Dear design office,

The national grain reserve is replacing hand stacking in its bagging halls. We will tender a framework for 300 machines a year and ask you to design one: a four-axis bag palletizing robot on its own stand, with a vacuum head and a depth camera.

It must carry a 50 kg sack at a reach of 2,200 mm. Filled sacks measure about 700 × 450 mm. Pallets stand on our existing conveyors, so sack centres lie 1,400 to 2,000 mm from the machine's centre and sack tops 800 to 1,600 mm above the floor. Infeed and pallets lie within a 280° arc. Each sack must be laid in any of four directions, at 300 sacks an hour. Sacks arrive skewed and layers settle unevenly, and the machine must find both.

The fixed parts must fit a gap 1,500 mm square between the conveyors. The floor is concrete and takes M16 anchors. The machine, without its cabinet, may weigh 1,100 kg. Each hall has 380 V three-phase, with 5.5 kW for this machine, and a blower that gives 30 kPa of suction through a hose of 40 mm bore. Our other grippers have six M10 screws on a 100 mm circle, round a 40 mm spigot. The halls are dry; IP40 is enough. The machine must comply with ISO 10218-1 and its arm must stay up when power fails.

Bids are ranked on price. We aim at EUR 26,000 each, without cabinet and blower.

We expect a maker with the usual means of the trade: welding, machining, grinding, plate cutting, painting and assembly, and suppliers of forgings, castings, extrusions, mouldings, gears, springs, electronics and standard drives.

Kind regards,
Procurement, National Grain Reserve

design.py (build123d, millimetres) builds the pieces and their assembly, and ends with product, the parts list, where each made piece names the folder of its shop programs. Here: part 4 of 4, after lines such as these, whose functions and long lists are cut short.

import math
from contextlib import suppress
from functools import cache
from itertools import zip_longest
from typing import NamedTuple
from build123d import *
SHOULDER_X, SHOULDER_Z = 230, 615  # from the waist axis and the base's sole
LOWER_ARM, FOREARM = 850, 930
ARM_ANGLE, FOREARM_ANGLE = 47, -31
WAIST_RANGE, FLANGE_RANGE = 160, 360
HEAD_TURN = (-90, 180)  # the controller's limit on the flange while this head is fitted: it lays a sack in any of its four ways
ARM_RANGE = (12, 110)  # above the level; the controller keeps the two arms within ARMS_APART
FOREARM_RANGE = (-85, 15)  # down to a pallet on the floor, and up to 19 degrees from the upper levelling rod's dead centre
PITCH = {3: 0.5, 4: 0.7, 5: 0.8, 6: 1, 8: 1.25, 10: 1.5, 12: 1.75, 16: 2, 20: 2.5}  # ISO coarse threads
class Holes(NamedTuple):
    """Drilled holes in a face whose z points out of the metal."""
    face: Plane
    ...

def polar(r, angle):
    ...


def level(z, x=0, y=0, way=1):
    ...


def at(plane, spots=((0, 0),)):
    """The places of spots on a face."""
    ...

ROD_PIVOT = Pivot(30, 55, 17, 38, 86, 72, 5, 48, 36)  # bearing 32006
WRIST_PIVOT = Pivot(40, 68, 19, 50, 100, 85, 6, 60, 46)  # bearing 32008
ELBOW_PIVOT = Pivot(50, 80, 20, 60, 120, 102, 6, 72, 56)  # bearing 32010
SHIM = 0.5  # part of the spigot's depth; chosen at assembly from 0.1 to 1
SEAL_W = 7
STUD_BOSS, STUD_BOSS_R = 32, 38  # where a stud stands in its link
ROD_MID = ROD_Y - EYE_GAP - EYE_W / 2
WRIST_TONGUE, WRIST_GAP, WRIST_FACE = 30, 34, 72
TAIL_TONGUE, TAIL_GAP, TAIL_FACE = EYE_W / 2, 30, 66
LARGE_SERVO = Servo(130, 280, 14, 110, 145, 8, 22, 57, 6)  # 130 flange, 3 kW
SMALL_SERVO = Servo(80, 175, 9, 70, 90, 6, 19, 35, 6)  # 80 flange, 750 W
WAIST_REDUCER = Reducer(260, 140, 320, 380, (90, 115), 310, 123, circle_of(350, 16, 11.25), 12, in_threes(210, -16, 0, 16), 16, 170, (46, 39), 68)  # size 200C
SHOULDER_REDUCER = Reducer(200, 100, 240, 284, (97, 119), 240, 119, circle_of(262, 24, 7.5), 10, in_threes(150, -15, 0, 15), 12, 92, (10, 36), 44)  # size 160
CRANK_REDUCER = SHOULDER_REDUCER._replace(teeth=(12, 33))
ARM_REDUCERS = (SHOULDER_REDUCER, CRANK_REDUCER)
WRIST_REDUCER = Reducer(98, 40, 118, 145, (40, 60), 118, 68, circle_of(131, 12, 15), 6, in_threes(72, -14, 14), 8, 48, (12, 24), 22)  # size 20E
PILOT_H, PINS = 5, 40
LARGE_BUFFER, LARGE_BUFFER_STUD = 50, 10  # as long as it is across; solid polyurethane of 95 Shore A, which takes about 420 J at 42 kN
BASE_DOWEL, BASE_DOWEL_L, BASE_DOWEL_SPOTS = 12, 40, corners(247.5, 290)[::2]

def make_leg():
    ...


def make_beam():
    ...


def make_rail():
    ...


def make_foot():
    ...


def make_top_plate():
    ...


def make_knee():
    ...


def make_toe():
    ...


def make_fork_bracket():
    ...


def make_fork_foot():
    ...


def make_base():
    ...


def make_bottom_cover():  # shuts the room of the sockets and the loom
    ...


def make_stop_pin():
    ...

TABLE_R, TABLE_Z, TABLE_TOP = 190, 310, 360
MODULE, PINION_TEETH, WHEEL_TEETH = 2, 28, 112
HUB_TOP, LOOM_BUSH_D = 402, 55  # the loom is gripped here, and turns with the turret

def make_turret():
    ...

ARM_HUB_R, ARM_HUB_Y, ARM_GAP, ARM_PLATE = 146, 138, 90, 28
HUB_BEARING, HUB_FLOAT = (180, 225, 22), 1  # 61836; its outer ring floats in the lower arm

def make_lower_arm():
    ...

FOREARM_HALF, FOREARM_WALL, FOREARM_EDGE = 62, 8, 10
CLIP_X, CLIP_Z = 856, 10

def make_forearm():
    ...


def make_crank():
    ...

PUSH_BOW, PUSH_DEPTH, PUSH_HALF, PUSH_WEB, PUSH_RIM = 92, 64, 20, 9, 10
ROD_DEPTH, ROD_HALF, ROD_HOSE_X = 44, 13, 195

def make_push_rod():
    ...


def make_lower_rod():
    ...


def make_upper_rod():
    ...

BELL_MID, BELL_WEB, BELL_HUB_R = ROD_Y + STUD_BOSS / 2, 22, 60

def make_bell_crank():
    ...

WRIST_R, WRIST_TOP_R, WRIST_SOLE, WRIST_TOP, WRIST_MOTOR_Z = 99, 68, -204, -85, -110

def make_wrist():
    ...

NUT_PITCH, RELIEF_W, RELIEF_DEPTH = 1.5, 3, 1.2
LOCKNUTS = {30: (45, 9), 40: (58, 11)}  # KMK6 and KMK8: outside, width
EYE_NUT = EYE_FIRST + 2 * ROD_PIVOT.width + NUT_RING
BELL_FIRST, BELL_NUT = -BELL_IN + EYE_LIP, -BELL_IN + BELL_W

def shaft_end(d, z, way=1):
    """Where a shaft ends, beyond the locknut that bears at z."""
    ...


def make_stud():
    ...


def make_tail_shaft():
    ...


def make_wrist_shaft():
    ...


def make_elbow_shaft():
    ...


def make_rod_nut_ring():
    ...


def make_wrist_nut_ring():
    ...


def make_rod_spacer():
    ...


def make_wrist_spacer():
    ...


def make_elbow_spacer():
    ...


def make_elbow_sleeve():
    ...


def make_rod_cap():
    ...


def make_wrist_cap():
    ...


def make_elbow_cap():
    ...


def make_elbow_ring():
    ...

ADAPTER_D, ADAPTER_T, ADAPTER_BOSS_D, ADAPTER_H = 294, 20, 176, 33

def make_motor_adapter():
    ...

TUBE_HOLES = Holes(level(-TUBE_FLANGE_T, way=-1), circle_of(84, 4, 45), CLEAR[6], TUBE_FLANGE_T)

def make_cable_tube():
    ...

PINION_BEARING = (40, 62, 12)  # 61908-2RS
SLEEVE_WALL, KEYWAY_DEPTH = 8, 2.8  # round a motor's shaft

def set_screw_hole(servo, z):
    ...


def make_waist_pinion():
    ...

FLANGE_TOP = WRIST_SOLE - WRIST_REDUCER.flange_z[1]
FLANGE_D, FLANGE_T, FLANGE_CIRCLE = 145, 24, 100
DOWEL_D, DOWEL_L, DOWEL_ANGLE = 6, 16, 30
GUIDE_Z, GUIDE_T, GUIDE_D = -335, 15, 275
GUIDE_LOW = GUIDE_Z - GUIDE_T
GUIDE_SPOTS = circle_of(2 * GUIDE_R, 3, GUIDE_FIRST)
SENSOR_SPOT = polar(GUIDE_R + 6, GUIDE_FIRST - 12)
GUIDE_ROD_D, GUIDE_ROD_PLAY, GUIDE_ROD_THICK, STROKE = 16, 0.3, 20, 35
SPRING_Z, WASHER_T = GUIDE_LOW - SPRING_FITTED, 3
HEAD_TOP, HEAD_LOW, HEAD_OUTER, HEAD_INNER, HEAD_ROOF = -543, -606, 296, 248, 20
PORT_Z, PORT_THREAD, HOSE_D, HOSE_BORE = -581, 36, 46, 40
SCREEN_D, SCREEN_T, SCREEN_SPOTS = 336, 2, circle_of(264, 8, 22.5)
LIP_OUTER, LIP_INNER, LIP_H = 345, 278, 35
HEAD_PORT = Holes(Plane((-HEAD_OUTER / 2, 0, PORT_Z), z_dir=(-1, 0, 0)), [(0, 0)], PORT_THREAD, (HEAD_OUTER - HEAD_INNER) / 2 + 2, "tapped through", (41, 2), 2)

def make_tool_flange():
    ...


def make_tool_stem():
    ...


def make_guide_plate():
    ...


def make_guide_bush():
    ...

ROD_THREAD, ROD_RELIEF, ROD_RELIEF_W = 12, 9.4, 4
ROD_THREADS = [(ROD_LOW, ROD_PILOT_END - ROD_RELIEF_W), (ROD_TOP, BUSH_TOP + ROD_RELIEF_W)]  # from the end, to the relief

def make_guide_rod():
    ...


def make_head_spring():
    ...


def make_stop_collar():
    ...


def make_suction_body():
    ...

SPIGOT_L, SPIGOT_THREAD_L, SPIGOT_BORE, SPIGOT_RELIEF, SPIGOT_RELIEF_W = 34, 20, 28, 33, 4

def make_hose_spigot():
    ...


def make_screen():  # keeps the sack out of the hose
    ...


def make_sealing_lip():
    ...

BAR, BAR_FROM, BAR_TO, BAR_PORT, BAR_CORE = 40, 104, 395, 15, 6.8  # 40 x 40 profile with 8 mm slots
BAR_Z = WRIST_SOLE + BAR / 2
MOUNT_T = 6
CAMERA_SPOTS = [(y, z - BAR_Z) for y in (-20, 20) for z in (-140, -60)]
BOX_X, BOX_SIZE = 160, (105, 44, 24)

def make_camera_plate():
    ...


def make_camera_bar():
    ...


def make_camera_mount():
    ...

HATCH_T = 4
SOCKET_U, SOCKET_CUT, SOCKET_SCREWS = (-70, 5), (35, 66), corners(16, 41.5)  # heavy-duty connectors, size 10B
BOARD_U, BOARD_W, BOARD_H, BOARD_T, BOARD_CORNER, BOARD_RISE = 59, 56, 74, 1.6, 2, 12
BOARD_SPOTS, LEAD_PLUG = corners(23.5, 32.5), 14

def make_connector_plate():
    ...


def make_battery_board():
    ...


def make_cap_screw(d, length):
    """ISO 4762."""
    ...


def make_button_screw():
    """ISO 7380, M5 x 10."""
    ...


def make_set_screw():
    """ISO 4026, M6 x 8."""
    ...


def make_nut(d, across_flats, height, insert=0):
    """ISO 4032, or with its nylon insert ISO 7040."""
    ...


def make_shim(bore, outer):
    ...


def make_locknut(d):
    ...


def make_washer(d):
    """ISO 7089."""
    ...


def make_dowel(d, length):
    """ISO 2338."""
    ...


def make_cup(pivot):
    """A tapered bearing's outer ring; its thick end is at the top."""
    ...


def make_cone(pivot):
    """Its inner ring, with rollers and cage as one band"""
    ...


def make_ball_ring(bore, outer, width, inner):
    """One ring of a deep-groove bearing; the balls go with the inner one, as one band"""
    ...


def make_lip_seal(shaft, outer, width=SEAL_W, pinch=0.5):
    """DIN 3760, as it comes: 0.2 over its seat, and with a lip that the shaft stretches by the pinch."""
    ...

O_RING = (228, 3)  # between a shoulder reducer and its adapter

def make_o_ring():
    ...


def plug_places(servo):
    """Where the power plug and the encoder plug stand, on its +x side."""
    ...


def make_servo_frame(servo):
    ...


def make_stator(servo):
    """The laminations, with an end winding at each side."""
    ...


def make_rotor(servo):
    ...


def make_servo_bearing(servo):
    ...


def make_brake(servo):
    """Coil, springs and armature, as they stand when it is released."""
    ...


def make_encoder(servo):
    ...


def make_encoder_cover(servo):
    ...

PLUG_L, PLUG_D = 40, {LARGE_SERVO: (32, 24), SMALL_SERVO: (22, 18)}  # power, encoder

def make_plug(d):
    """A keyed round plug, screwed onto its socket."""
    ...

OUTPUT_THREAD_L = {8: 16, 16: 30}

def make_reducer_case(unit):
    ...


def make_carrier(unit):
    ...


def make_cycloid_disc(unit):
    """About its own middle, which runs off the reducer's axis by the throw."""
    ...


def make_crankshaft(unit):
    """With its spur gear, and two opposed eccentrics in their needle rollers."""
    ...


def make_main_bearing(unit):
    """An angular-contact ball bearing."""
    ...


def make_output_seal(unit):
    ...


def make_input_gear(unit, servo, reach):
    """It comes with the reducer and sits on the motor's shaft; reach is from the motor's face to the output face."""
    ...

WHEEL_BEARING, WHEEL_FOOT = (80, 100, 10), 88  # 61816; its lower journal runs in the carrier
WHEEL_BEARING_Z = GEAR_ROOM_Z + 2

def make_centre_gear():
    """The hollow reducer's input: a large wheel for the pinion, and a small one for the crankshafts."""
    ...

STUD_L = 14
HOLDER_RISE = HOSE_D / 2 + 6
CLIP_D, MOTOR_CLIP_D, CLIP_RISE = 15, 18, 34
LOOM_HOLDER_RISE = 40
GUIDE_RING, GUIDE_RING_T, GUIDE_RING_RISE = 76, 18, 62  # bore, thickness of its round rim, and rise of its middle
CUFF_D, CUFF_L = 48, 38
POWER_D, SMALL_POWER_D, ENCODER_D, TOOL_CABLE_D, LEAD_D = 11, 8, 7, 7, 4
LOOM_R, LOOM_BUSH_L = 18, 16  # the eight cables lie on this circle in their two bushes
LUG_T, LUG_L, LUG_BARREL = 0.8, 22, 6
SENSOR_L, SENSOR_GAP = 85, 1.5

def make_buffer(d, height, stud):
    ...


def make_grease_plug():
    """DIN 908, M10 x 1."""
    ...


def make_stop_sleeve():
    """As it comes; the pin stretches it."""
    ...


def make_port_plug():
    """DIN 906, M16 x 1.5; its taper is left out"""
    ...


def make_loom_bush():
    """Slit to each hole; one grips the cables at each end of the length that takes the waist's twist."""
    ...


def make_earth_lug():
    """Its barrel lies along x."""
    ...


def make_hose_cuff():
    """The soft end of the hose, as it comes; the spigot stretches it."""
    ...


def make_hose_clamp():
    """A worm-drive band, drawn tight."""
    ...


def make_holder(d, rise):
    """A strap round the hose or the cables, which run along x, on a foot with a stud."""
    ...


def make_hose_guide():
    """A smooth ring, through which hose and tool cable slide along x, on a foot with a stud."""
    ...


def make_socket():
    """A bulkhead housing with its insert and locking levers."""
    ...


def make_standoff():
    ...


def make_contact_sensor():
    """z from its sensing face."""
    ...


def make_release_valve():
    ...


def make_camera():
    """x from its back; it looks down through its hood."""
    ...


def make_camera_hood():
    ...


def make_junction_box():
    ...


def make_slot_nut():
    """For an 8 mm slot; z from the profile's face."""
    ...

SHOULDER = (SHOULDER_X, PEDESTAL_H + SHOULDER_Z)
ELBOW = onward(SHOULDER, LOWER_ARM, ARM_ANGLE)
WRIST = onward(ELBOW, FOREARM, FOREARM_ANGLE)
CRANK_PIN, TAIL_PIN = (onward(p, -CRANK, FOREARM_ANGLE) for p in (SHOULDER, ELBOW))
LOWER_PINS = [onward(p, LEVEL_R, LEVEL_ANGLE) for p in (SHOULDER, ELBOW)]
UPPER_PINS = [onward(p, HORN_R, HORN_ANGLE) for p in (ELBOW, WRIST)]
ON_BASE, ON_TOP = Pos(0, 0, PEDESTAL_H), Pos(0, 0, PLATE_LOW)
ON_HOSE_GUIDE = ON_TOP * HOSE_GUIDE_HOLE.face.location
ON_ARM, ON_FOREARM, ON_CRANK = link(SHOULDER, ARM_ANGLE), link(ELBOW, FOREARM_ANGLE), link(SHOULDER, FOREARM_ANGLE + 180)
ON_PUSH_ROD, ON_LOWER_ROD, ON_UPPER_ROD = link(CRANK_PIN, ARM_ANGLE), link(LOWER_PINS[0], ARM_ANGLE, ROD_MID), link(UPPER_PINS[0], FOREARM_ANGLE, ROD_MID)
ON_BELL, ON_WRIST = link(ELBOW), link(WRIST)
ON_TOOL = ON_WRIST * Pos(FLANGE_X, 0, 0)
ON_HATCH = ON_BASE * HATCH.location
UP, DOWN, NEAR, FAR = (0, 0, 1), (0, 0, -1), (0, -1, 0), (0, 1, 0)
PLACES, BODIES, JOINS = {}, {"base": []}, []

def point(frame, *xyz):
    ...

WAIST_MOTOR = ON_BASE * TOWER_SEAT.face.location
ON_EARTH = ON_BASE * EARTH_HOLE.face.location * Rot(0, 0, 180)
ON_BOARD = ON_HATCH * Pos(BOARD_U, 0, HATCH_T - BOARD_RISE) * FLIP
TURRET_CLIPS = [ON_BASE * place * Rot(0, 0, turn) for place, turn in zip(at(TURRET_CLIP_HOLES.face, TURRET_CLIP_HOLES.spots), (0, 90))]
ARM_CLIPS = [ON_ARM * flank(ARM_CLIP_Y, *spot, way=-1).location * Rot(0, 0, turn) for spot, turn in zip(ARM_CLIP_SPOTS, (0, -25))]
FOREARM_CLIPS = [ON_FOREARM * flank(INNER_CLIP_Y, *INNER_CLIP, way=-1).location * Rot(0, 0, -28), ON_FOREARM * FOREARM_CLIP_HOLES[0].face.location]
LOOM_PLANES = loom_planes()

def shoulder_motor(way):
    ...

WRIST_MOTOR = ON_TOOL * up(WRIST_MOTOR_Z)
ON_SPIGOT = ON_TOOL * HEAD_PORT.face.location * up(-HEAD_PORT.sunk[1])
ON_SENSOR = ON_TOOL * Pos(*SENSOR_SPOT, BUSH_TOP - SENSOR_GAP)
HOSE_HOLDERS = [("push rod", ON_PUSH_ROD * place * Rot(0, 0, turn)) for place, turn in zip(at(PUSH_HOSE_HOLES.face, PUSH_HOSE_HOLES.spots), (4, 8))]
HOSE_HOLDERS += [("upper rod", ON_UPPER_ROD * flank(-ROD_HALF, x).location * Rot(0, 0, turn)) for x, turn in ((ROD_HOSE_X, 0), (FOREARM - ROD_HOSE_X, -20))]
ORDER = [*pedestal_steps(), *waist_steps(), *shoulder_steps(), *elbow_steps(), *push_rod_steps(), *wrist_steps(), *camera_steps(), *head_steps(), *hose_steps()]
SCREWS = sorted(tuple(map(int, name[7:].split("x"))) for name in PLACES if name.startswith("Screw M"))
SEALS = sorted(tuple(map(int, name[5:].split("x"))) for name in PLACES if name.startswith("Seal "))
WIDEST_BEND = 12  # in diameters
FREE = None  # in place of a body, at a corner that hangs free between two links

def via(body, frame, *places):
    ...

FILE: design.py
def cable(d, finish, *corners):
    """From corner to corner, each bend as wide as the straights beside it allow."""
    bodies, places = zip(*corners)
    legs = [b - a for a, b in zip(places, places[1:])]
    ways = [leg.normalized() for leg in legs]
    turns = [0, *[math.tan(math.radians(a.get_angle(b)) / 2) + 1e-3 for a, b in zip(ways, ways[1:])], 0]
    room = [leg.length / (a + b) for leg, a, b in zip(legs, turns, turns[1:])]
    through = [(bodies[0], places[0], ways[0])]
    for k in range(1, len(legs)):
        back = turns[k] * min(room[k - 1], room[k], WIDEST_BEND * d)
        for place, way in ((places[k] - ways[k - 1] * back, ways[k - 1]), (places[k] + ways[k] * back, ways[k])):
            if bodies[k] is not FREE and min((place - through[-1][1]).length, (place - places[-1]).length) > 5 + d / 4:
                through.append((bodies[k], place, way))
    through.append((bodies[-1], places[-1], ways[-1]))
    return {"d": d, "finish": finish, "through": [[body, [round(v, 1) for v in place], [round(v, 3) for v in way]] for body, place, way in through]}


def from_socket(u, v, angle, rise):
    """From a pole of the connector plate, in a bow that lets the plate be lifted off, through the lower bush, round the free loop, and up through the waist and the turret's bush."""
    spot = polar(LOOM_R, angle)
    loop = [corner for plane in LOOM_PLANES[::-2] for corner in via("base", plane, (*spot, 0))]
    return [*via("base", ON_HATCH, (u, v, HATCH_T - 18), (u, v, -75), (u / 2 - 55, v / 2 - 40, -190)), *via("base", LOOM_PLANES[-1], (*spot, -150)), *loop,
            *via("turret", ON_BASE, (*spot, HUB_TOP - 2), (*spot, rise))]


def clipped(body, clip, y, straight=22):
    return via(body, clip, (-straight, y, CLIP_RISE), (straight, y, CLIP_RISE))


def into_plug(body, motor, servo, turn, plug, straight):
    return via(body, motor * Rot(0, 0, turn) * plug_places(servo)[plug], (0, 0, PLUG_L + straight), (0, 0, PLUG_L))


def to_wrist(y, lift):
    """From clip to clip: past the shoulder's axis, along the lower arm, in a bow under the elbow, out of the forearm's far window, and in a loop over the wrist."""
    return [*clipped("turret", TURRET_CLIPS[0], y), *via("turret", ON_BASE, (SHOULDER_X + 10, 25 + y, HUB_TOP + CLIP_RISE)), *via(FREE, ON_ARM, (0, 30 + y, 35)),
            *clipped("lower arm", ARM_CLIPS[0], y, 40), *via("lower arm", ON_ARM, (670, 25, y - 15)), *clipped("lower arm", ARM_CLIPS[1], y, 26),
            *via(FREE, ON_FOREARM, (118 - y, 12 + y, -12)), *via("forearm", ON_FOREARM, (20 - y, 6 + y, 255 + y)), *clipped("forearm", FOREARM_CLIPS[0], y, 30),
            *via("forearm", ON_FOREARM, (700, 0, 32 + y), (776, FOREARM_HALF + CLIP_RISE, CLIP_Z + y)), *clipped("forearm", FOREARM_CLIPS[1], -y, 12)[1:],
            *via(FREE, ON_WRIST, (40, 110 + 2 * y, 2 * y - 55)), *via("wrist", ON_WRIST, (150, 70 + 2 * y, 85 + lift), (240, 2 * y + 10, 85 + lift), (375 - lift / 2, 2 * y, 85 + lift))]


def through_holders(y=0, z=0, straight=45):
    """Beside the hose's middle by y and z, through all four holders and over the elbow."""
    held = [via(body, place, (-straight, y, HOLDER_RISE + z), (straight, y, HOLDER_RISE + z)) for body, place in HOSE_HOLDERS]
    bow = [*via(FREE, ON_PUSH_ROD, (960, -70 - z, 95 + y)), *via("bell crank", ON_BELL, (-60, -200 - z, 520 + 2 * y)), *via(FREE, ON_BELL, (225, -292 - z, 222 + 1.5 * y))]
    return [*via(FREE, ON_PUSH_ROD, (-25, -75 - z, 88 + y)), *held[0], *via("push rod", ON_PUSH_ROD, (400, -HOLDER_RISE - PUSH_HALF - z, PUSH_BOW + 12 + y)), *held[1], *bow, *held[2],
            *via("upper rod", ON_UPPER_ROD, (FOREARM / 2, -ROD_HALF - HOLDER_RISE - z, 45 + y), (FOREARM - ROD_HOSE_X - 110, -ROD_HALF - HOLDER_RISE - z, 32 + y)), *held[3]]


def from_floor(d, y=0, z=0):
    """Its slack lies on the floor, and is drawn up through the guide, clear of the plate's edge, as the waist turns."""
    x, side, _ = point(ON_HOSE_GUIDE, 0, y, GUIDE_RING_RISE + z)
    return [*via("base", Location(), (x - 330, side + 620, d / 2), (x - 330, side + 200, d / 2), (x - 20, side, d / 2)), *via("base", ON_HOSE_GUIDE, (-150, y, GUIDE_RING_RISE + z), (70, y, GUIDE_RING_RISE + z)),
            *via("turret", ON_BASE, (-415 - 2 * z, -27 - 2 * z, 425))]


def to_head(x):
    """From the junction box, in a loop behind the head that is long enough for HEAD_TURN, to the underside of the guide plate."""
    return [*via("wrist", ON_TOOL, (BOX_X + x, BOX_SIZE[1] / 2, BOX_Z), (BOX_X + x, 150, BOX_Z)), *via(FREE, ON_TOOL, (110 + x, 440, -300), (130 + x, 360, -520)),
            *via("flange", ON_TOOL, (170 + x, SENSOR_SPOT[1] + x, -480))]


POLES = (-24, -8, 8, 24)  # heights at which the cables leave a socket
POWER_U, ENCODER_U = SOCKET_U
BOX_END = BOX_X + BOX_SIZE[0] / 2
BOX_Z = WRIST_SOLE + BAR + BOX_SIZE[2] / 2
# The cabinet, with controller, servo drives and safety relay, stands apart and is left out, as is the blower with the valve that switches it to the hose.
# Rails: 380 V three-phase, 5.5 kVA, through a 16 A breaker to four servo drives, each of which trips at its motor's overload; 24 V 6 A for the brakes, and 24 V 3 A for the tool; 5 V 0.3 A from each drive to its encoder.
# Waist, shoulder and crank motors: 7.5 A rated, 22 A peak, each on a drive of 25 A peak, by a 4 x 2.5 + 2 x 0.75 mm2 cable from the power socket.
# Flange motor: 2.4 A rated, 7 A peak, on a drive of 10 A peak, by a 4 x 1 + 2 x 0.5 mm2 cable from the power socket.
# Earth: a core in each motor cable, and a 4 mm2 lead from the power socket to a screw of its own in the base.
# Brakes: 20 N m (flange 3 N m), 24 V, 0.9 A (flange 0.5 A), on the pair in each motor cable, from the cabinet's brake relays; they close without current.
# Encoders: absolute, each on three shielded pairs (5 V, data, battery) from the encoder socket; the battery board, 3.6 V, keeps their count.
# Tool: 24 V, two inputs, one output and Ethernet in one cable along the hose to the junction box, which feeds camera (12 V 2 A), contact sensor and release valve.
# Stop buttons and fence gate open two channels of the safety relay, whose contactors cut the drives and the brakes' rail; the vacuum stays on.
# Cables that run together are tied to each other or to the hose; the ties are left out
CABLES = [
    cable(POWER_D, "black rubber", *from_socket(POWER_U, POLES[2], 135, 445), *via("turret", ON_BASE, (-70, 60, 445), (-150, 72, 445), (-215, 120, 520)), *into_plug("turret", WAIST_MOTOR, LARGE_SERVO, 180, 0, 56)),
    cable(ENCODER_D, "black rubber", *from_socket(ENCODER_U, POLES[2], 180, 428), *via("turret", ON_BASE, (-65, 52, 428), (-160, 66, 428), (-232, 120, 520)), *into_plug("turret", WAIST_MOTOR, LARGE_SERVO, 180, 1, 90)),
    cable(POWER_D, "black rubber", *from_socket(POWER_U, POLES[0], 45, HUB_TOP + CLIP_RISE + 6), *clipped("turret", TURRET_CLIPS[1], -3.5, 40), *via("turret", ON_BASE, (42, 330, 440), (40, 470, 530)),
          *into_plug("turret", shoulder_motor(1), LARGE_SERVO, 180, 0, 80)),
    cable(ENCODER_D, "black rubber", *from_socket(ENCODER_U, POLES[0] + 6, 90, HUB_TOP + CLIP_RISE), *clipped("turret", TURRET_CLIPS[1], 5.5, 40), *via("turret", ON_BASE, (30, 330, 428), (50, 530, 520)),
          *into_plug("turret", shoulder_motor(1), LARGE_SERVO, 180, 1, 85)),
    cable(POWER_D, "black rubber", *from_socket(POWER_U, POLES[3], 225, 442), *via("turret", ON_BASE, (28, -90, 442), (28, -172, 442), (28, -172, 598), (45, -420, 598)),
          *into_plug("turret", shoulder_motor(-1), LARGE_SERVO, 180, 0, 70)),
    cable(ENCODER_D, "black rubber", *from_socket(ENCODER_U, POLES[3], 270, 426), *via("turret", ON_BASE, (45, -90, 426), (45, -175, 426), (45, -175, 586), (70, -480, 586)),
          *into_plug("turret", shoulder_motor(-1), LARGE_SERVO, 180, 1, 62)),
    cable(SMALL_POWER_D, "black rubber", *from_socket(POWER_U, POLES[1], 0, HUB_TOP + CLIP_RISE), *to_wrist(3.5, 0), *into_plug("wrist", WRIST_MOTOR, SMALL_SERVO, 0, 0, 60)),
    cable(ENCODER_D, "black rubber", *from_socket(ENCODER_U, POLES[1], 315, HUB_TOP + CLIP_RISE), *to_wrist(-4, 20), *into_plug("wrist", WRIST_MOTOR, SMALL_SERVO, 0, 1, 60)),
    cable(LEAD_D, "red plastic", *via("base", ON_BOARD, (-LEAD_PLUG, 0, BOARD_T + 8), (-LEAD_PLUG, 0, 45)), *via("base", ON_HATCH, (ENCODER_U + 10, 0, -53), (ENCODER_U + 10, 0, HATCH_T - 18))),
    cable(LEAD_D, "green plastic", *via("base", ON_HATCH, (POWER_U - 12, 0, HATCH_T - 18), (POWER_U - 12, 0, -80), (POWER_U - 35, 20, -170)), *via("base", ON_EARTH, *[(x, 0, LUG_BARREL / 2 + 0.2) for x in (70, LUG_L)])),
    cable(HOSE_D, "#a08a68 rubber", *from_floor(HOSE_D, 0, -4), *through_holders(), *via(FREE, ON_TOOL, (-100, -241, 180)), *via("wrist", ON_TOOL, (-105, -440, -100)),  # its bow is long enough for HEAD_TURN in every pose
          *via(FREE, ON_TOOL, (-45, -560, -480), (-235, -240, -560), (-310, 0, PORT_Z)), *via("head", ON_SPIGOT, (0, 0, CUFF_L))),
    cable(TOOL_CABLE_D, "black rubber", *from_floor(TOOL_CABLE_D, 0, 25), *through_holders(24, 24),
          *via(FREE, ON_TOOL, (-78, -255, 190)), *via("wrist", ON_TOOL, (-85, -245, -50), (-125, -190, -270), (0, -170, -345), (150, -110, -290), (BOX_X, -75, BOX_Z), (BOX_X, -BOX_SIZE[1] / 2, BOX_Z))),
    *[cable(d, "black rubber", *via("wrist", ON_TOOL, (BOX_END, y, BOX_Z), (x, y, BOX_Z), (x + 30, y, z), (BAR_TO + MOUNT_T, y, z))) for d, y, x, z in ((5, -10, 285, -26), (LEAD_D, 10, 320, -36))],
    cable(LEAD_D, "black rubber", *to_head(0), *via("flange", ON_SENSOR, (0, 0, -SENSOR_L - 98), (0, 0, -SENSOR_L))),
    cable(LEAD_D, "black rubber", *to_head(-12), *via("flange", ON_TOOL, (120, -20, -465), (90, -20, -385)), *via(FREE, ON_TOOL, (45, -20, -440), (95, 0, HEAD_TOP + 27)), *via("head", ON_TOOL, (31, 0, HEAD_TOP + 27))),
]

# ---------------------------------------------------------------- the pieces, their materials and their sources
ORANGE, BLACK, SLATE = "#e2501a paint", "#1b1c22 paint", "#30343c paint"


def made(material, finish, *names, **more):
    return {name: {"folder": name.lower().replace(" ", "_"), "material": material, "finish": finish, **more} for name in names}


def bought(name, what, finish, material, grams, **more):
    return {name: {"bought": what, "finish": finish, "material": material, "grams": round(grams), **more}}


def thread(d, pitch, start, end, male=False):
    return {"male": male, "d": d, "pitch": pitch, "from": list(start), "to": list(end)}


def stud_thread(d, pitch, length):
    return [thread(d, pitch, (0, 0, 0), (0, 0, -length), male=True)]


def nut_thread(pivot, z):
    return thread(pivot.bore, NUT_PITCH, (0, 0, z), (0, 0, shaft_end(pivot.bore, z, math.copysign(1, z))), male=True)


def threads_of(holes):
    return [thread(holes.d, holes.pitch, point(place, 0, 0, 0), point(place, 0, 0, -holes.depth)) for place in at(holes.face, holes.spots)]


def servo_pieces(size, what, grams):
    parts = {"frame": (0.2, BLACK, "aluminium 6063-T6"), "stator": (0.39, "copper", "electrical steel M400-50A"), "rotor": (0.25, "steel", "steel C45"), "bearing": (0.01, "steel", "bearing steel 100Cr6"),
             "brake": (0.105, "zinc steel", "mild steel S235"), "encoder": (0.01, "green plastic", "PBT-GF30"), "cover": (0.015, BLACK, "aluminium A380"),
             "power plug": (0.006, "#55585e paint", "zinc"), "encoder plug": (0.004, "#55585e paint", "zinc")}
    return {name: piece for part, (share, finish, material) in parts.items() for name, piece in bought(f"{size} servo {part}", what, finish, material, share * grams).items()}


def reducer_pieces(kind, unit, what, grams, gear, gear_share):
    parts = {"case": (0.36, "blackened steel"), "carrier": (0.37, "steel"), "disc": (0.055, "steel"), "crankshaft": (0.02, "steel"), "bearing": (0.025, "steel"), gear: (gear_share, "steel")}
    pieces = {name: piece for part, (share, finish) in parts.items() for name, piece in bought(f"{kind} reducer {part}", what, finish, "case-hardening steel 16MnCr5", share * grams).items()}
    if unit not in ARM_REDUCERS:
        holes = Holes(level(0, way=-1), [(x, -y) for x, y in unit.output_spots], unit.output_screw, OUTPUT_THREAD_L[unit.output_screw])
        pieces[f"{kind} reducer carrier"]["threads"] = threads_of(holes) + (threads_of(Holes(level(-PILOT_H, way=-1), TUBE_HOLES.spots, 6, 15)) if unit is WAIST_REDUCER else [])
    if unit is not WAIST_REDUCER:
        servo = LARGE_SERVO if unit in ARM_REDUCERS else SMALL_SERVO
        pieces[f"{kind} reducer {gear}"]["threads"] = threads_of(set_screw_hole(servo, -servo.shaft_l / 2)._replace(depth=SLEEVE_WALL))
    return pieces | bought(f"{kind} reducer seal", what, "black rubber", "rubber NBR", 0.0013 * grams)


def bearing_pieces(name, what, grams, rings):
    return {key: piece for part, share in rings.items() for key, piece in bought(f"{name} bearing {part}", what, "steel", "bearing steel 100Cr6", share * grams).items()}


TAPERED, BALL = {"cup": 0.28, "cone": 0.72}, {"outer ring": 0.37, "inner ring": 0.63}  # shares of a bearing's mass
ROD_THREAD_LIST = [thread(ROD_THREAD, PITCH[ROD_THREAD], (0, 0, start), (0, 0, end), male=True) for start, end in ROD_THREADS]
PIECES = {
    **made("mild steel S235", BLACK, "Foot", "Leg", "Rail", "Beam", "Knee", "Toe", "Top plate", "Fork foot", "Fork bracket", "Connector plate", "Bottom cover"),
    **made("cast iron", BLACK, "Base"),
    **made("ductile iron", ORANGE, "Turret", "Lower arm", "Forearm", "Crank", "Push rod"),
    **made("aluminium A356", ORANGE, "Bell crank", "Lower rod", "Upper rod", "Wrist"),
    **made("alloy steel 42CrMo4", "steel", "Stud", threads=[nut_thread(ROD_PIVOT, -STUD_BOSS), nut_thread(ROD_PIVOT, EYE_NUT)]),
    **made("alloy steel 42CrMo4", "steel", "Tail shaft", threads=[nut_thread(ROD_PIVOT, TAIL_FACE)]),
    **made("alloy steel 42CrMo4", "steel", "Wrist shaft", threads=[nut_thread(WRIST_PIVOT, WRIST_FACE)]),
    **made("alloy steel 42CrMo4", "steel", "Elbow shaft", threads=[nut_thread(ROD_PIVOT, BELL_NUT)]),
    **made("alloy steel 42CrMo4", "blackened steel", "Stop pin"),
    **made("steel C45", "steel", "Rod spacer", "Wrist spacer", "Elbow spacer", "Elbow sleeve", "Rod nut ring", "Wrist nut ring", "Cable tube"),
    **made("ductile iron", BLACK, "Motor adapter"),
    **made("steel C45", "blackened steel", "Tool flange", "Tool stem"),
    **made("case-hardening steel 16MnCr5", "steel", "Waist pinion"),
    **made("aluminium 6061-T6", SLATE, "Rod cap", "Wrist cap", "Elbow cap", "Elbow ring"),
    **made("aluminium 6061-T6", "aluminium", "Guide plate", "Camera plate", "Camera mount"),
    **made("aluminium 6063-T6", "aluminium", "Camera bar"),
    **made("aluminium 6061-T6", "aluminium", "Suction body", threads=threads_of(HEAD_PORT)),
    **made("aluminium 6061-T6", "aluminium", "Hose spigot", threads=[thread(PORT_THREAD, HEAD_PORT.pitch, (0, 0, -4), (0, 0, -SPIGOT_THREAD_L), male=True)]),
    **made("steel C45", "chrome", "Guide rod", threads=ROD_THREAD_LIST),
    **made("phosphor bronze", "bronze", "Guide bush"),
    **made("spring steel", "zinc steel", "Head spring"),
    **made("stainless steel 304", "stainless steel", "Screen", "Stop collar"),
    **made("foam", "#6a4036 rubber", "Sealing lip"),
    **made("FR4", "green plastic", "Battery board"),
    **servo_pieces("Large", "AC servo motor 130 flange, 380 V 3 kW, 14.3 N m, 2000 rpm, with shaft seal, 24 V brake, absolute encoder, thermal protector and plugs", 15000),
    **servo_pieces("Small", "AC servo motor 80 flange, 380 V 750 W, 2.4 N m, 3000 rpm, with shaft seal, 24 V brake, absolute encoder, thermal protector and plugs", 3600),
    **reducer_pieces("Waist", WAIST_REDUCER, f"hollow cycloidal reducer, size 200C, {WAIST_REDUCER.ratio:g}:1, 1960 N m, moment rating at least 7.5 kN m", 55600, "centre gear", 0.09),
    **reducer_pieces("Shoulder", SHOULDER_REDUCER, f"cycloidal reducer, size 160, {SHOULDER_REDUCER.ratio:g}:1, 1568 N m", 26400, "input gear", 0.02),
    **reducer_pieces("Crank", CRANK_REDUCER, f"cycloidal reducer, size 160, {CRANK_REDUCER.ratio:g}:1, 1568 N m", 26400, "input gear", 0.02),
    **reducer_pieces("Wrist", WRIST_REDUCER, f"cycloidal reducer, size 20E, {WRIST_REDUCER.ratio:g}:1, 167 N m", 4700, "input gear", 0.04),
    **bearing_pieces("Rod", "tapered roller bearing 32006, 30 x 55 x 17", 170, TAPERED),
    **bearing_pieces("Wrist", "tapered roller bearing 32008, 40 x 68 x 19", 270, TAPERED),
    **bearing_pieces("Elbow", "tapered roller bearing 32010, 50 x 80 x 20", 370, TAPERED),
    **bearing_pieces("Hub", "ball bearing 61836-2RS/C3, 180 x 225 x 22", 2000, BALL),
    **bearing_pieces("Wheel", "ball bearing 61816/C3, 80 x 100 x 10", 150, BALL),
    **bearing_pieces("Pinion", "ball bearing 61908-2RS/C3, 40 x 62 x 12", 120, BALL),
    **{name: piece for d, outer in SEALS for name, piece in bought(f"Seal {d}x{outer}", f"shaft seal DIN 3760, {d} x {outer} x {SEAL_W}", "black rubber", "rubber NBR", outer / 6).items()},
    **{name: piece for d, (_, w) in LOCKNUTS.items() for name, piece in bought(f"Locknut M{d}", f"self-locking shaft nut KMK{d // 5}, M{d} x 1.5", "steel", "steel C45", 0.06 * d * d, threads=[thread(d, NUT_PITCH, (0, 0, 0), (0, 0, w))]).items()},
    **{name: piece for kind, pivot in (("Rod", ROD_PIVOT), ("Wrist", WRIST_PIVOT), ("Elbow", ELBOW_PIVOT))
       for name, piece in bought(f"{kind} shim", f"shim ring {pivot.shim} x {pivot.outer} x {SHIM}", "steel", "spring steel", 0.003 * (pivot.outer ** 2 - pivot.shim ** 2)).items()},
    # Screws are class 12.9, set with thread locker, which also seals the threads and pilots that run into grease or vacuum.
    # The base's eight M20 are class 8.8, drawn to 400 N m: they break before the plate's threads strip.
    # The flat joints round the grease rooms are closed with liquid gasket, which is left out
    **{f"Screw M{d}x{length}": {"bought": f"ISO4762 M{d}x{length}"} for d, length in SCREWS},
    **{name: {"bought": what} for name, what in (("Set screw", "ISO4026 M6x8"), ("Washer M20", "ISO7089 M20"), ("Washer M16", "ISO7089 M16"), ("Washer M12", "ISO7089 M12"), ("Nut M12", "ISO7040 M12"),
                                                 ("Cover screw", "ISO7380 M5x10"), ("Base dowel", f"ISO2338 {BASE_DOWEL}x{BASE_DOWEL_L}"),
                                                 ("Dowel", f"ISO2338 {DOWEL_D}x{DOWEL_L}"), ("Standoff", f"STANDOFF M3x{BOARD_RISE}"), ("O-ring", f"ORING {O_RING[0]}x{O_RING[1]}"))},
    **bought("Large buffer", "polyurethane buffer 50 x 50 with M10 stud, 95 Shore A", "#c8b030 rubber", "TPU", 150, threads=stud_thread(LARGE_BUFFER_STUD, PITCH[LARGE_BUFFER_STUD], STUD_L)),
    **bought("Stop sleeve", "polyurethane sleeve 39 x 100 x 50, 90 Shore A", "black rubber", "TPU", 400),
    **bought("Port plug", "screw plug DIN 906 M16 x 1.5", "zinc steel", "mild steel S235", 13, threads=stud_thread(16, 1.5, 10)),
    **bought("Loom bush", "split cable grommet 55, for eight cables", "black rubber", "rubber NBR", 36),
    **bought("Earth lug", "ring terminal M6, 4 mm2", "copper", "copper", 3),
    **bought("Cable clip", f"cable clip {CLIP_D} with M8 stud", "black plastic", "PA6", 10, threads=stud_thread(8, 1.25, STUD_L)),
    **bought("Motor cable clip", f"cable clip {MOTOR_CLIP_D} with M8 stud", "black plastic", "PA6", 10, threads=stud_thread(8, 1.25, STUD_L)),
    **bought("Loom holder", f"pipe clamp {LOOM_BUSH_D} with M8 stud", "zinc steel", "mild steel S235", 85, threads=stud_thread(8, 1.25, STUD_L)),
    **bought("Hose guide", f"hose guide ring {GUIDE_RING} with M12 stud", "black plastic", "PA6", 100, threads=stud_thread(12, 1.75, 20)),
    **bought("Hose cuff", "hose cuff 40", "#a08a68 rubber", "rubber NBR", 27),
    **bought("Hose clamp", "worm-drive hose clamp DIN 3017, 32 to 50", "stainless steel", "stainless steel 304", 20),
    **bought("Grease plug", "screw plug DIN 908 M10 x 1", "zinc steel", "mild steel S235", 8, threads=stud_thread(10, 1, 8)),
    **bought("Hose holder", "hose holder 46 with M8 stud", "black plastic", "PA6", 16, threads=stud_thread(8, 1.25, STUD_L)),
    **bought("Slot nut", "slot nut 8, M6", "zinc steel", "mild steel S235", 12, threads=[thread(6, 1, (0, 0, -1), (0, 0, -11))]),
    **bought("Power socket", "heavy-duty modular socket size 10B, 9 poles of 40 A, 12 of 10 A and earth, 690 V", "#8d9298 paint", "aluminium A380", 220),
    **bought("Encoder socket", "heavy-duty socket size 10B, 42 poles, 250 V 10 A", "#8d9298 paint", "aluminium A380", 220),
    **bought("Contact sensor", "inductive sensor M12, 24 V, 4 mm, with lock nut", "stainless steel", "stainless steel 304", 45, threads=[thread(12, 1, (0, 0, 0), (0, 0, 8 - SENSOR_L), male=True)]),
    **bought("Release valve", "vacuum release valve M20 x 1.5, 24 V 5 W, with vacuum switch", "#666a72 plastic", "PA6-GF30", 320, threads=stud_thread(20, 1.5, 12)),
    **bought("Junction box", "sensor and valve junction box, 24 V, with 12 V camera supply", "white plastic", "PBT-GF30", 160),
    **bought("Camera", "structured-light depth camera, 12 V 24 W, Ethernet", "#3b393e paint", "aluminium 6063-T6", 730,
             threads=threads_of(Holes(Plane((0, 0, BAR_Z), x_dir=NEAR, z_dir=(-1, 0, 0)), CAMERA_SPOTS, 5, 10))),
    **bought("Camera hood", "structured-light depth camera, 12 V 24 W, Ethernet", "#8e8f94 plastic", "ABS", 100),
}


def copies(piece, places):
    return [place * piece for place in places]


def hinge(name, on, moves, place, axis=NEAR, **more):
    return {"name": name, "type": "hinge", "on": on, "moves": moves, "at": list(place), "axis": list(axis), **more}


def across(pin, y=0):
    return [pin[0], y, pin[1]]


def geared(joint, kind, unit):
    return {"follows": f"{joint} rotor", "drive": joint, "ratio": unit.ratio, "between": [f"{kind} reducer input gear-1", f"{kind} reducer crankshaft-3"], "unit": True}


def drive(joint, size, k, rated, peak, speed):
    return {"joint": joint, "by": [f"{size} servo stator-{k}", f"{size} servo rotor-{k}"], "rated": rated, "peak": peak, "speed": speed, "brake": True}


if __name__ == "__main__":
    assembly = Compound(children=[
        *copies(make_foot(), PLACES["Foot"]),  # Foot
        *copies(make_leg(), PLACES["Leg"]),  # Leg
        *copies(make_rail(), PLACES["Rail"]),  # Rail
        *copies(make_beam(), PLACES["Beam"]),  # Beam
        *copies(make_knee(), PLACES["Knee"]),  # Knee
        *copies(make_toe(), PLACES["Toe"]),  # Toe
        *copies(make_top_plate(), PLACES["Top plate"]),  # Top plate
        *copies(make_dowel(BASE_DOWEL, BASE_DOWEL_L), PLACES["Base dowel"]),  # Base dowel
        *copies(make_hose_guide(), PLACES["Hose guide"]),  # Hose guide
        *copies(make_fork_foot(), PLACES["Fork foot"]),  # Fork foot
        *copies(make_fork_bracket(), PLACES["Fork bracket"]),  # Fork bracket
        *copies(make_turret(), PLACES["Turret"]),  # Turret
        *copies(make_waist_pinion(), PLACES["Waist pinion"]),  # Waist pinion
        *copies(make_ball_ring(*PINION_BEARING, inner=False), PLACES["Pinion bearing outer ring"]),  # Pinion bearing outer ring
        *copies(make_ball_ring(*PINION_BEARING, inner=True), PLACES["Pinion bearing inner ring"]),  # Pinion bearing inner ring
        *copies(make_centre_gear(), PLACES["Waist reducer centre gear"]),  # Waist reducer centre gear
        *copies(make_ball_ring(*WHEEL_BEARING, inner=False), PLACES["Wheel bearing outer ring"]),  # Wheel bearing outer ring
        *copies(make_ball_ring(*WHEEL_BEARING, inner=True), PLACES["Wheel bearing inner ring"]),  # Wheel bearing inner ring
        *copies(make_reducer_case(WAIST_REDUCER), PLACES["Waist reducer case"]),  # Waist reducer case
        *copies(make_output_seal(WAIST_REDUCER), PLACES["Waist reducer seal"]),  # Waist reducer seal
        *copies(make_main_bearing(WAIST_REDUCER), PLACES["Waist reducer bearing"]),  # Waist reducer bearing
        *copies(make_carrier(WAIST_REDUCER), PLACES["Waist reducer carrier"]),  # Waist reducer carrier
        *copies(make_crankshaft(WAIST_REDUCER), PLACES["Waist reducer crankshaft"]),  # Waist reducer crankshaft
        *copies(make_cycloid_disc(WAIST_REDUCER), PLACES["Waist reducer disc"]),  # Waist reducer disc
        *copies(make_cable_tube(), PLACES["Cable tube"]),  # Cable tube
        *copies(make_base(), PLACES["Base"]),  # Base
        *copies(make_bottom_cover(), PLACES["Bottom cover"]),  # Bottom cover
        *copies(make_button_screw(), PLACES["Cover screw"]),  # Cover screw
        *copies(make_stop_pin(), PLACES["Stop pin"]),  # Stop pin
        *copies(make_holder(LOOM_BUSH_D - 1, LOOM_HOLDER_RISE), PLACES["Loom holder"]),  # Loom holder
        *copies(make_loom_bush(), PLACES["Loom bush"]),  # Loom bush
        *copies(make_earth_lug(), PLACES["Earth lug"]),  # Earth lug
        *copies(make_grease_plug(), PLACES["Grease plug"]),  # Grease plug
        *copies(make_stop_sleeve(), PLACES["Stop sleeve"]),  # Stop sleeve
        *copies(make_connector_plate(), PLACES["Connector plate"]),  # Connector plate
        *copies(make_standoff(), PLACES["Standoff"]),  # Standoff
        *copies(make_battery_board(), PLACES["Battery board"]),  # Battery board
        *copies(make_socket(), PLACES["Power socket"]),  # Power socket
        *copies(make_socket(), PLACES["Encoder socket"]),  # Encoder socket
        *copies(make_washer(20), PLACES["Washer M20"]),  # Washer M20
        *copies(make_lower_arm(), PLACES["Lower arm"]),  # Lower arm
        *copies(make_crank(), PLACES["Crank"]),  # Crank
        *copies(make_ball_ring(*HUB_BEARING, inner=False), PLACES["Hub bearing outer ring"]),  # Hub bearing outer ring
        *copies(make_ball_ring(*HUB_BEARING, inner=True), PLACES["Hub bearing inner ring"]),  # Hub bearing inner ring
        *copies(make_buffer(LARGE_BUFFER, LARGE_BUFFER, LARGE_BUFFER_STUD), PLACES["Large buffer"]),  # Large buffer
        *copies(make_motor_adapter(), PLACES["Motor adapter"]),  # Motor adapter
        *copies(make_reducer_case(SHOULDER_REDUCER), PLACES["Shoulder reducer case"]),  # Shoulder reducer case
        *copies(make_output_seal(SHOULDER_REDUCER), PLACES["Shoulder reducer seal"]),  # Shoulder reducer seal
        *copies(make_main_bearing(SHOULDER_REDUCER), PLACES["Shoulder reducer bearing"]),  # Shoulder reducer bearing
        *copies(make_carrier(SHOULDER_REDUCER), PLACES["Shoulder reducer carrier"]),  # Shoulder reducer carrier
        *copies(make_crankshaft(SHOULDER_REDUCER), PLACES["Shoulder reducer crankshaft"]),  # Shoulder reducer crankshaft
        *copies(make_cycloid_disc(SHOULDER_REDUCER), PLACES["Shoulder reducer disc"]),  # Shoulder reducer disc
        *copies(make_reducer_case(CRANK_REDUCER), PLACES["Crank reducer case"]),  # Crank reducer case
        *copies(make_output_seal(CRANK_REDUCER), PLACES["Crank reducer seal"]),  # Crank reducer seal
        *copies(make_main_bearing(CRANK_REDUCER), PLACES["Crank reducer bearing"]),  # Crank reducer bearing
        *copies(make_carrier(CRANK_REDUCER), PLACES["Crank reducer carrier"]),  # Crank reducer carrier
        *copies(make_crankshaft(CRANK_REDUCER), PLACES["Crank reducer crankshaft"]),  # Crank reducer crankshaft
        *copies(make_cycloid_disc(CRANK_REDUCER), PLACES["Crank reducer disc"]),  # Crank reducer disc
        *copies(make_o_ring(), PLACES["O-ring"]),  # O-ring
        *copies(make_servo_frame(LARGE_SERVO), PLACES["Large servo frame"]),  # Large servo frame
        *copies(make_stator(LARGE_SERVO), PLACES["Large servo stator"]),  # Large servo stator
        *copies(make_brake(LARGE_SERVO), PLACES["Large servo brake"]),  # Large servo brake
        *copies(make_encoder(LARGE_SERVO), PLACES["Large servo encoder"]),  # Large servo encoder
        *copies(make_encoder_cover(LARGE_SERVO), PLACES["Large servo cover"]),  # Large servo cover
        *copies(make_servo_bearing(LARGE_SERVO), PLACES["Large servo bearing"]),  # Large servo bearing
        *copies(make_plug(PLUG_D[LARGE_SERVO][0]), PLACES["Large servo power plug"]),  # Large servo power plug
        *copies(make_plug(PLUG_D[LARGE_SERVO][1]), PLACES["Large servo encoder plug"]),  # Large servo encoder plug

        *copies(make_rotor(LARGE_SERVO), PLACES["Large servo rotor"]),  # Large servo rotor
        *copies(make_input_gear(SHOULDER_REDUCER, LARGE_SERVO, SHOULDER_REDUCER.length + ADAPTER_H), PLACES["Shoulder reducer input gear"]),  # Shoulder reducer input gear
        *copies(make_input_gear(CRANK_REDUCER, LARGE_SERVO, CRANK_REDUCER.length + ADAPTER_H), PLACES["Crank reducer input gear"]),  # Crank reducer input gear
        *copies(make_set_screw(), PLACES["Set screw"]),  # Set screw
        *copies(make_forearm(), PLACES["Forearm"]),  # Forearm
        *copies(make_elbow_shaft(), PLACES["Elbow shaft"]),  # Elbow shaft
        *copies(make_elbow_spacer(), PLACES["Elbow spacer"]),  # Elbow spacer
        *copies(make_cup(ELBOW_PIVOT), PLACES["Elbow bearing cup"]),  # Elbow bearing cup
        *copies(make_cone(ELBOW_PIVOT), PLACES["Elbow bearing cone"]),  # Elbow bearing cone
        *copies(make_shim(ELBOW_PIVOT.shim, ELBOW_PIVOT.outer), PLACES["Elbow shim"]),  # Elbow shim
        *copies(make_elbow_cap(), PLACES["Elbow cap"]),  # Elbow cap
        *copies(make_elbow_sleeve(), PLACES["Elbow sleeve"]),  # Elbow sleeve
        *copies(make_elbow_ring(), PLACES["Elbow ring"]),  # Elbow ring
        *copies(make_bell_crank(), PLACES["Bell crank"]),  # Bell crank
        *copies(make_cup(ROD_PIVOT), PLACES["Rod bearing cup"]),  # Rod bearing cup
        *copies(make_cone(ROD_PIVOT), PLACES["Rod bearing cone"]),  # Rod bearing cone
        *copies(make_rod_spacer(), PLACES["Rod spacer"]),  # Rod spacer
        *copies(make_rod_nut_ring(), PLACES["Rod nut ring"]),  # Rod nut ring
        *copies(make_locknut(30), PLACES["Locknut M30"]),  # Locknut M30
        *copies(make_shim(ROD_PIVOT.shim, ROD_PIVOT.outer), PLACES["Rod shim"]),  # Rod shim
        *copies(make_rod_cap(), PLACES["Rod cap"]),  # Rod cap
        *copies(make_push_rod(), PLACES["Push rod"]),  # Push rod
        *copies(make_tail_shaft(), PLACES["Tail shaft"]),  # Tail shaft
        *copies(make_stud(), PLACES["Stud"]),  # Stud
        *copies(make_port_plug(), PLACES["Port plug"]),  # Port plug
        *copies(make_wrist(), PLACES["Wrist"]),  # Wrist
        *copies(make_reducer_case(WRIST_REDUCER), PLACES["Wrist reducer case"]),  # Wrist reducer case
        *copies(make_output_seal(WRIST_REDUCER), PLACES["Wrist reducer seal"]),  # Wrist reducer seal
        *copies(make_main_bearing(WRIST_REDUCER), PLACES["Wrist reducer bearing"]),  # Wrist reducer bearing
        *copies(make_carrier(WRIST_REDUCER), PLACES["Wrist reducer carrier"]),  # Wrist reducer carrier
        *copies(make_crankshaft(WRIST_REDUCER), PLACES["Wrist reducer crankshaft"]),  # Wrist reducer crankshaft
        *copies(make_cycloid_disc(WRIST_REDUCER), PLACES["Wrist reducer disc"]),  # Wrist reducer disc
        *copies(make_tool_flange(), PLACES["Tool flange"]),  # Tool flange
        *copies(make_servo_frame(SMALL_SERVO), PLACES["Small servo frame"]),  # Small servo frame
        *copies(make_stator(SMALL_SERVO), PLACES["Small servo stator"]),  # Small servo stator
        *copies(make_brake(SMALL_SERVO), PLACES["Small servo brake"]),  # Small servo brake
        *copies(make_encoder(SMALL_SERVO), PLACES["Small servo encoder"]),  # Small servo encoder
        *copies(make_encoder_cover(SMALL_SERVO), PLACES["Small servo cover"]),  # Small servo cover
        *copies(make_servo_bearing(SMALL_SERVO), PLACES["Small servo bearing"]),  # Small servo bearing
        *copies(make_plug(PLUG_D[SMALL_SERVO][0]), PLACES["Small servo power plug"]),  # Small servo power plug
        *copies(make_plug(PLUG_D[SMALL_SERVO][1]), PLACES["Small servo encoder plug"]),  # Small servo encoder plug
        *copies(make_rotor(SMALL_SERVO), PLACES["Small servo rotor"]),  # Small servo rotor
        *copies(make_input_gear(WRIST_REDUCER, SMALL_SERVO, WRIST_MOTOR_Z - FLANGE_TOP), PLACES["Wrist reducer input gear"]),  # Wrist reducer input gear
        *copies(make_wrist_shaft(), PLACES["Wrist shaft"]),  # Wrist shaft
        *copies(make_wrist_spacer(), PLACES["Wrist spacer"]),  # Wrist spacer
        *copies(make_wrist_nut_ring(), PLACES["Wrist nut ring"]),  # Wrist nut ring
        *copies(make_cup(WRIST_PIVOT), PLACES["Wrist bearing cup"]),  # Wrist bearing cup
        *copies(make_cone(WRIST_PIVOT), PLACES["Wrist bearing cone"]),  # Wrist bearing cone
        *copies(make_shim(WRIST_PIVOT.shim, WRIST_PIVOT.outer), PLACES["Wrist shim"]),  # Wrist shim
        *copies(make_wrist_cap(), PLACES["Wrist cap"]),  # Wrist cap
        *copies(make_locknut(40), PLACES["Locknut M40"]),  # Locknut M40
        *copies(make_lower_rod(), PLACES["Lower rod"]),  # Lower rod
        *copies(make_upper_rod(), PLACES["Upper rod"]),  # Upper rod
        *copies(make_slot_nut(), PLACES["Slot nut"]),  # Slot nut
        *copies(make_camera_bar(), PLACES["Camera bar"]),  # Camera bar
        *copies(make_camera_plate(), PLACES["Camera plate"]),  # Camera plate
        *copies(make_junction_box(), PLACES["Junction box"]),  # Junction box
        *copies(make_camera_mount(), PLACES["Camera mount"]),  # Camera mount
        *copies(make_camera(), PLACES["Camera"]),  # Camera
        *copies(make_camera_hood(), PLACES["Camera hood"]),  # Camera hood
        *copies(make_dowel(DOWEL_D, DOWEL_L), PLACES["Dowel"]),  # Dowel
        *copies(make_guide_plate(), PLACES["Guide plate"]),  # Guide plate
        *copies(make_guide_bush(), PLACES["Guide bush"]),  # Guide bush
        *copies(make_contact_sensor(), PLACES["Contact sensor"]),  # Contact sensor
        *copies(make_screen(), PLACES["Screen"]),  # Screen
        *copies(make_suction_body(), PLACES["Suction body"]),  # Suction body
        *copies(make_hose_spigot(), PLACES["Hose spigot"]),  # Hose spigot
        *copies(make_release_valve(), PLACES["Release valve"]),  # Release valve
        *copies(make_sealing_lip(), PLACES["Sealing lip"]),  # Sealing lip
        *copies(make_guide_rod(), PLACES["Guide rod"]),  # Guide rod
        *copies(make_washer(12), PLACES["Washer M12"]),  # Washer M12
        *copies(make_washer(16), PLACES["Washer M16"]),  # Washer M16
        *copies(make_head_spring(), PLACES["Head spring"]),  # Head spring
        *copies(make_tool_stem(), PLACES["Tool stem"]),  # Tool stem
        *copies(make_stop_collar(), PLACES["Stop collar"]),  # Stop collar
        *copies(make_nut(12, 18, 10.8, insert=3.6), PLACES["Nut M12"]),  # Nut M12
        *copies(make_holder(HOSE_D, HOLDER_RISE), PLACES["Hose holder"]),  # Hose holder
        *copies(make_hose_cuff(), PLACES["Hose cuff"]),  # Hose cuff
        *copies(make_hose_clamp(), PLACES["Hose clamp"]),  # Hose clamp
        *copies(make_holder(CLIP_D, CLIP_RISE), PLACES["Cable clip"]),  # Cable clip
        *copies(make_holder(MOTOR_CLIP_D, CLIP_RISE), PLACES["Motor cable clip"]),  # Motor cable clip
        *copies(make_lip_seal(38, 48), PLACES["Seal 38x48"]),  # Seal 38x48
        *copies(make_lip_seal(38, 55), PLACES["Seal 38x55"]),  # Seal 38x55
        *copies(make_lip_seal(42, 55), PLACES["Seal 42x55"]),  # Seal 42x55
        *copies(make_lip_seal(50, 68), PLACES["Seal 50x68"]),  # Seal 50x68
        *copies(make_lip_seal(60, 75), PLACES["Seal 60x75"]),  # Seal 60x75
        *copies(make_lip_seal(60, 80), PLACES["Seal 60x80"]),  # Seal 60x80
        *copies(make_lip_seal(65, 85), PLACES["Seal 65x85"]),  # Seal 65x85
        *copies(make_cap_screw(3, 8), PLACES["Screw M3x8"]),  # Screw M3x8
        *copies(make_cap_screw(4, 8), PLACES["Screw M4x8"]),  # Screw M4x8
        *copies(make_cap_screw(5, 10), PLACES["Screw M5x10"]),  # Screw M5x10
        *copies(make_cap_screw(5, 12), PLACES["Screw M5x12"]),  # Screw M5x12
        *copies(make_cap_screw(5, 16), PLACES["Screw M5x16"]),  # Screw M5x16
        *copies(make_cap_screw(6, 10), PLACES["Screw M6x10"]),  # Screw M6x10
        *copies(make_cap_screw(6, 14), PLACES["Screw M6x14"]),  # Screw M6x14
        *copies(make_cap_screw(6, 16), PLACES["Screw M6x16"]),  # Screw M6x16
        *copies(make_cap_screw(6, 18), PLACES["Screw M6x18"]),  # Screw M6x18
        *copies(make_cap_screw(6, 20), PLACES["Screw M6x20"]),  # Screw M6x20
        *copies(make_cap_screw(6, 35), PLACES["Screw M6x35"]),  # Screw M6x35
        *copies(make_cap_screw(8, 25), PLACES["Screw M8x25"]),  # Screw M8x25
        *copies(make_cap_screw(8, 30), PLACES["Screw M8x30"]),  # Screw M8x30
        *copies(make_cap_screw(10, 25), PLACES["Screw M10x25"]),  # Screw M10x25
        *copies(make_cap_screw(10, 50), PLACES["Screw M10x50"]),  # Screw M10x50
        *copies(make_cap_screw(12, 30), PLACES["Screw M12x30"]),  # Screw M12x30
        *copies(make_cap_screw(12, 45), PLACES["Screw M12x45"]),  # Screw M12x45
        *copies(make_cap_screw(12, 130), PLACES["Screw M12x130"]),  # Screw M12x130
        *copies(make_cap_screw(16, 50), PLACES["Screw M16x50"]),  # Screw M16x50
        *copies(make_cap_screw(20, 65), PLACES["Screw M20x65"]),  # Screw M20x65
    ])

    product = {
        "name": "Four-axis sack palletizing robot",
        "yearly": 300,
        "pieces": PIECES,
        "bodies": BODIES,
        "joins": JOINS,
        "joints": [
            hinge("waist", "base", "turret", point(ON_BASE, 0, 0, TABLE_Z), UP, range=[-WAIST_RANGE, WAIST_RANGE]),
            hinge("shoulder", "turret", "lower arm", across(SHOULDER, ARM_HUB_Y), range=[a - ARM_ANGLE for a in ARM_RANGE], after={"crank": -9 - FOREARM_ANGLE}),  # ARMS_APART, as one setting that keeps it
            hinge("crank", "turret", "crank", across(SHOULDER, -ARM_HUB_Y), range=[a - FOREARM_ANGLE for a in FOREARM_RANGE], after={"shoulder": 35 - ARM_ANGLE}),
            hinge("elbow", "lower arm", "forearm", across(ELBOW)),
            hinge("crank pin", "crank", "push rod", across(CRANK_PIN)),
            hinge("bell pivot", "forearm", "bell crank", across(ELBOW, BELL_MID)),
            hinge("lower rod pin", "turret", "lower rod", across(LOWER_PINS[0], ROD_MID)),
            hinge("upper rod pin", "bell crank", "upper rod", across(UPPER_PINS[0], ROD_MID)),
            hinge("wrist pivot", "forearm", "wrist", across(WRIST)),
            hinge("flange", "wrist", "flange", point(ON_TOOL, 0, 0, FLANGE_TOP), UP, range=[-FLANGE_RANGE, FLANGE_RANGE]),  # the bare flange's; with this head, HEAD_TURN holds
            {"name": "head", "type": "slide", "on": "flange", "moves": "head", "at": point(ON_TOOL, 0, 0, GUIDE_Z), "axis": UP, "range": [0, STROKE]},
            hinge("centre gear", "turret", "centre gear", point(ON_BASE, 0, 0, WHEEL_BEARING_Z), UP),
            hinge("waist rotor", "turret", "waist rotor", point(WAIST_MOTOR, 0, 0, 0), UP),
            hinge("shoulder rotor", "turret", "shoulder rotor", point(shoulder_motor(1), 0, 0, 0)),
            hinge("crank rotor", "turret", "crank rotor", point(shoulder_motor(-1), 0, 0, 0)),
            hinge("flange rotor", "wrist", "flange rotor", point(WRIST_MOTOR, 0, 0, 0), UP),
        ],
        "loops": [{"between": ["push rod", "forearm"], "at": across(TAIL_PIN), "axis": NEAR},
                  {"between": ["lower rod", "bell crank"], "at": across(LOWER_PINS[1], ROD_MID), "axis": NEAR},
                  {"between": ["upper rod", "wrist"], "at": across(UPPER_PINS[1], ROD_MID), "axis": NEAR}],
        "couples": [{"follows": "centre gear", "drive": "waist", "ratio": -WAIST_REDUCER.ratio, "between": ["Waist reducer centre gear-1", "Waist reducer crankshaft-1"], "unit": True},
                    {"follows": "waist rotor", "drive": "centre gear", "ratio": -WHEEL_TEETH / PINION_TEETH, "between": ["Waist pinion-1", "Waist reducer centre gear-1"]},
                    geared("shoulder", "Shoulder", SHOULDER_REDUCER), geared("crank", "Crank", CRANK_REDUCER), geared("flange", "Wrist", WRIST_REDUCER)],
        # Rated: the motor's torque through its gearing at 80%. Peak: three times that. Neither is more than the reducer allows; at full speed each motor is within its rated rpm.
        "drives": [drive("waist", "Large", 3, 1595, 4785, 84), drive("shoulder", "Large", 1, 1568, 3920, 70), drive("crank", "Large", 2, 1270, 3810, 108), drive("flange", "Small", 1, 155, 410, 198)],
        "tools": [{"on": "Suction body-1", "at": point(ON_TOOL, 0, 0, HEAD_LOW - SCREEN_T - LIP_H), "payload_kg": 50}],
        "stops": [{"joint": "head", "at": 0, "between": ["Stop collar-1", "Guide bush-1"]}, {"joint": "head", "at": STROKE, "between": ["Washer M16-1", "Guide bush-1"]}],
        "springs": [{"copy": f"Head spring-{k + 1}", "from": ["head", point(ON_TOOL, *spot, SPRING_Z)], "to": ["flange", point(ON_TOOL, *spot, GUIDE_LOW)]} for k, spot in enumerate(GUIDE_SPOTS)],
        "cables": CABLES,
        "order": ORDER,
        "show": [{"move": {"shoulder": -4, "crank": -6}, "seconds": 0.5}, {"move": {"shoulder": -4, "crank": -8.5, "head": 30}, "seconds": 0.3},
                 {"move": {"shoulder": 30, "crank": 22, "head": 0}, "seconds": 0.9},
                 {"move": {"waist": 100, "flange": HEAD_TURN[1]}, "seconds": 1.4},
                 {"move": {"shoulder": -31, "crank": -33}, "seconds": 1.3},
                 {"move": {"shoulder": 10, "crank": 10, "waist": 70, "flange": 45}, "seconds": 0.9}, {"move": {"shoulder": 0, "crank": 0, "waist": 0, "flange": HEAD_TURN[0]}, "seconds": 1},
                 {"move": {"flange": 0}, "seconds": 0.6}],
        "carries": [{"on": ["Suction body-1"], "newtons": 490}],
        "stands": False,
        "mounted": [f"Foot-{k + 1}" for k in range(4)],
        "spec": {"grams": 975000, "volts": 380, "watts": 5500, "ip": 40, "mates": [["Tool flange-1", f"PCD {FLANGE_CIRCLE}"]],
                 "flows": [{"of": "air", "bar": -0.3, "in": point(ON_TOOL, 0, 0, HEAD_LOW + 2), "out": point(ON_SPIGOT, 0, 0, SPIGOT_L - 2), "bore": SPIGOT_BORE - 1}]},
    }
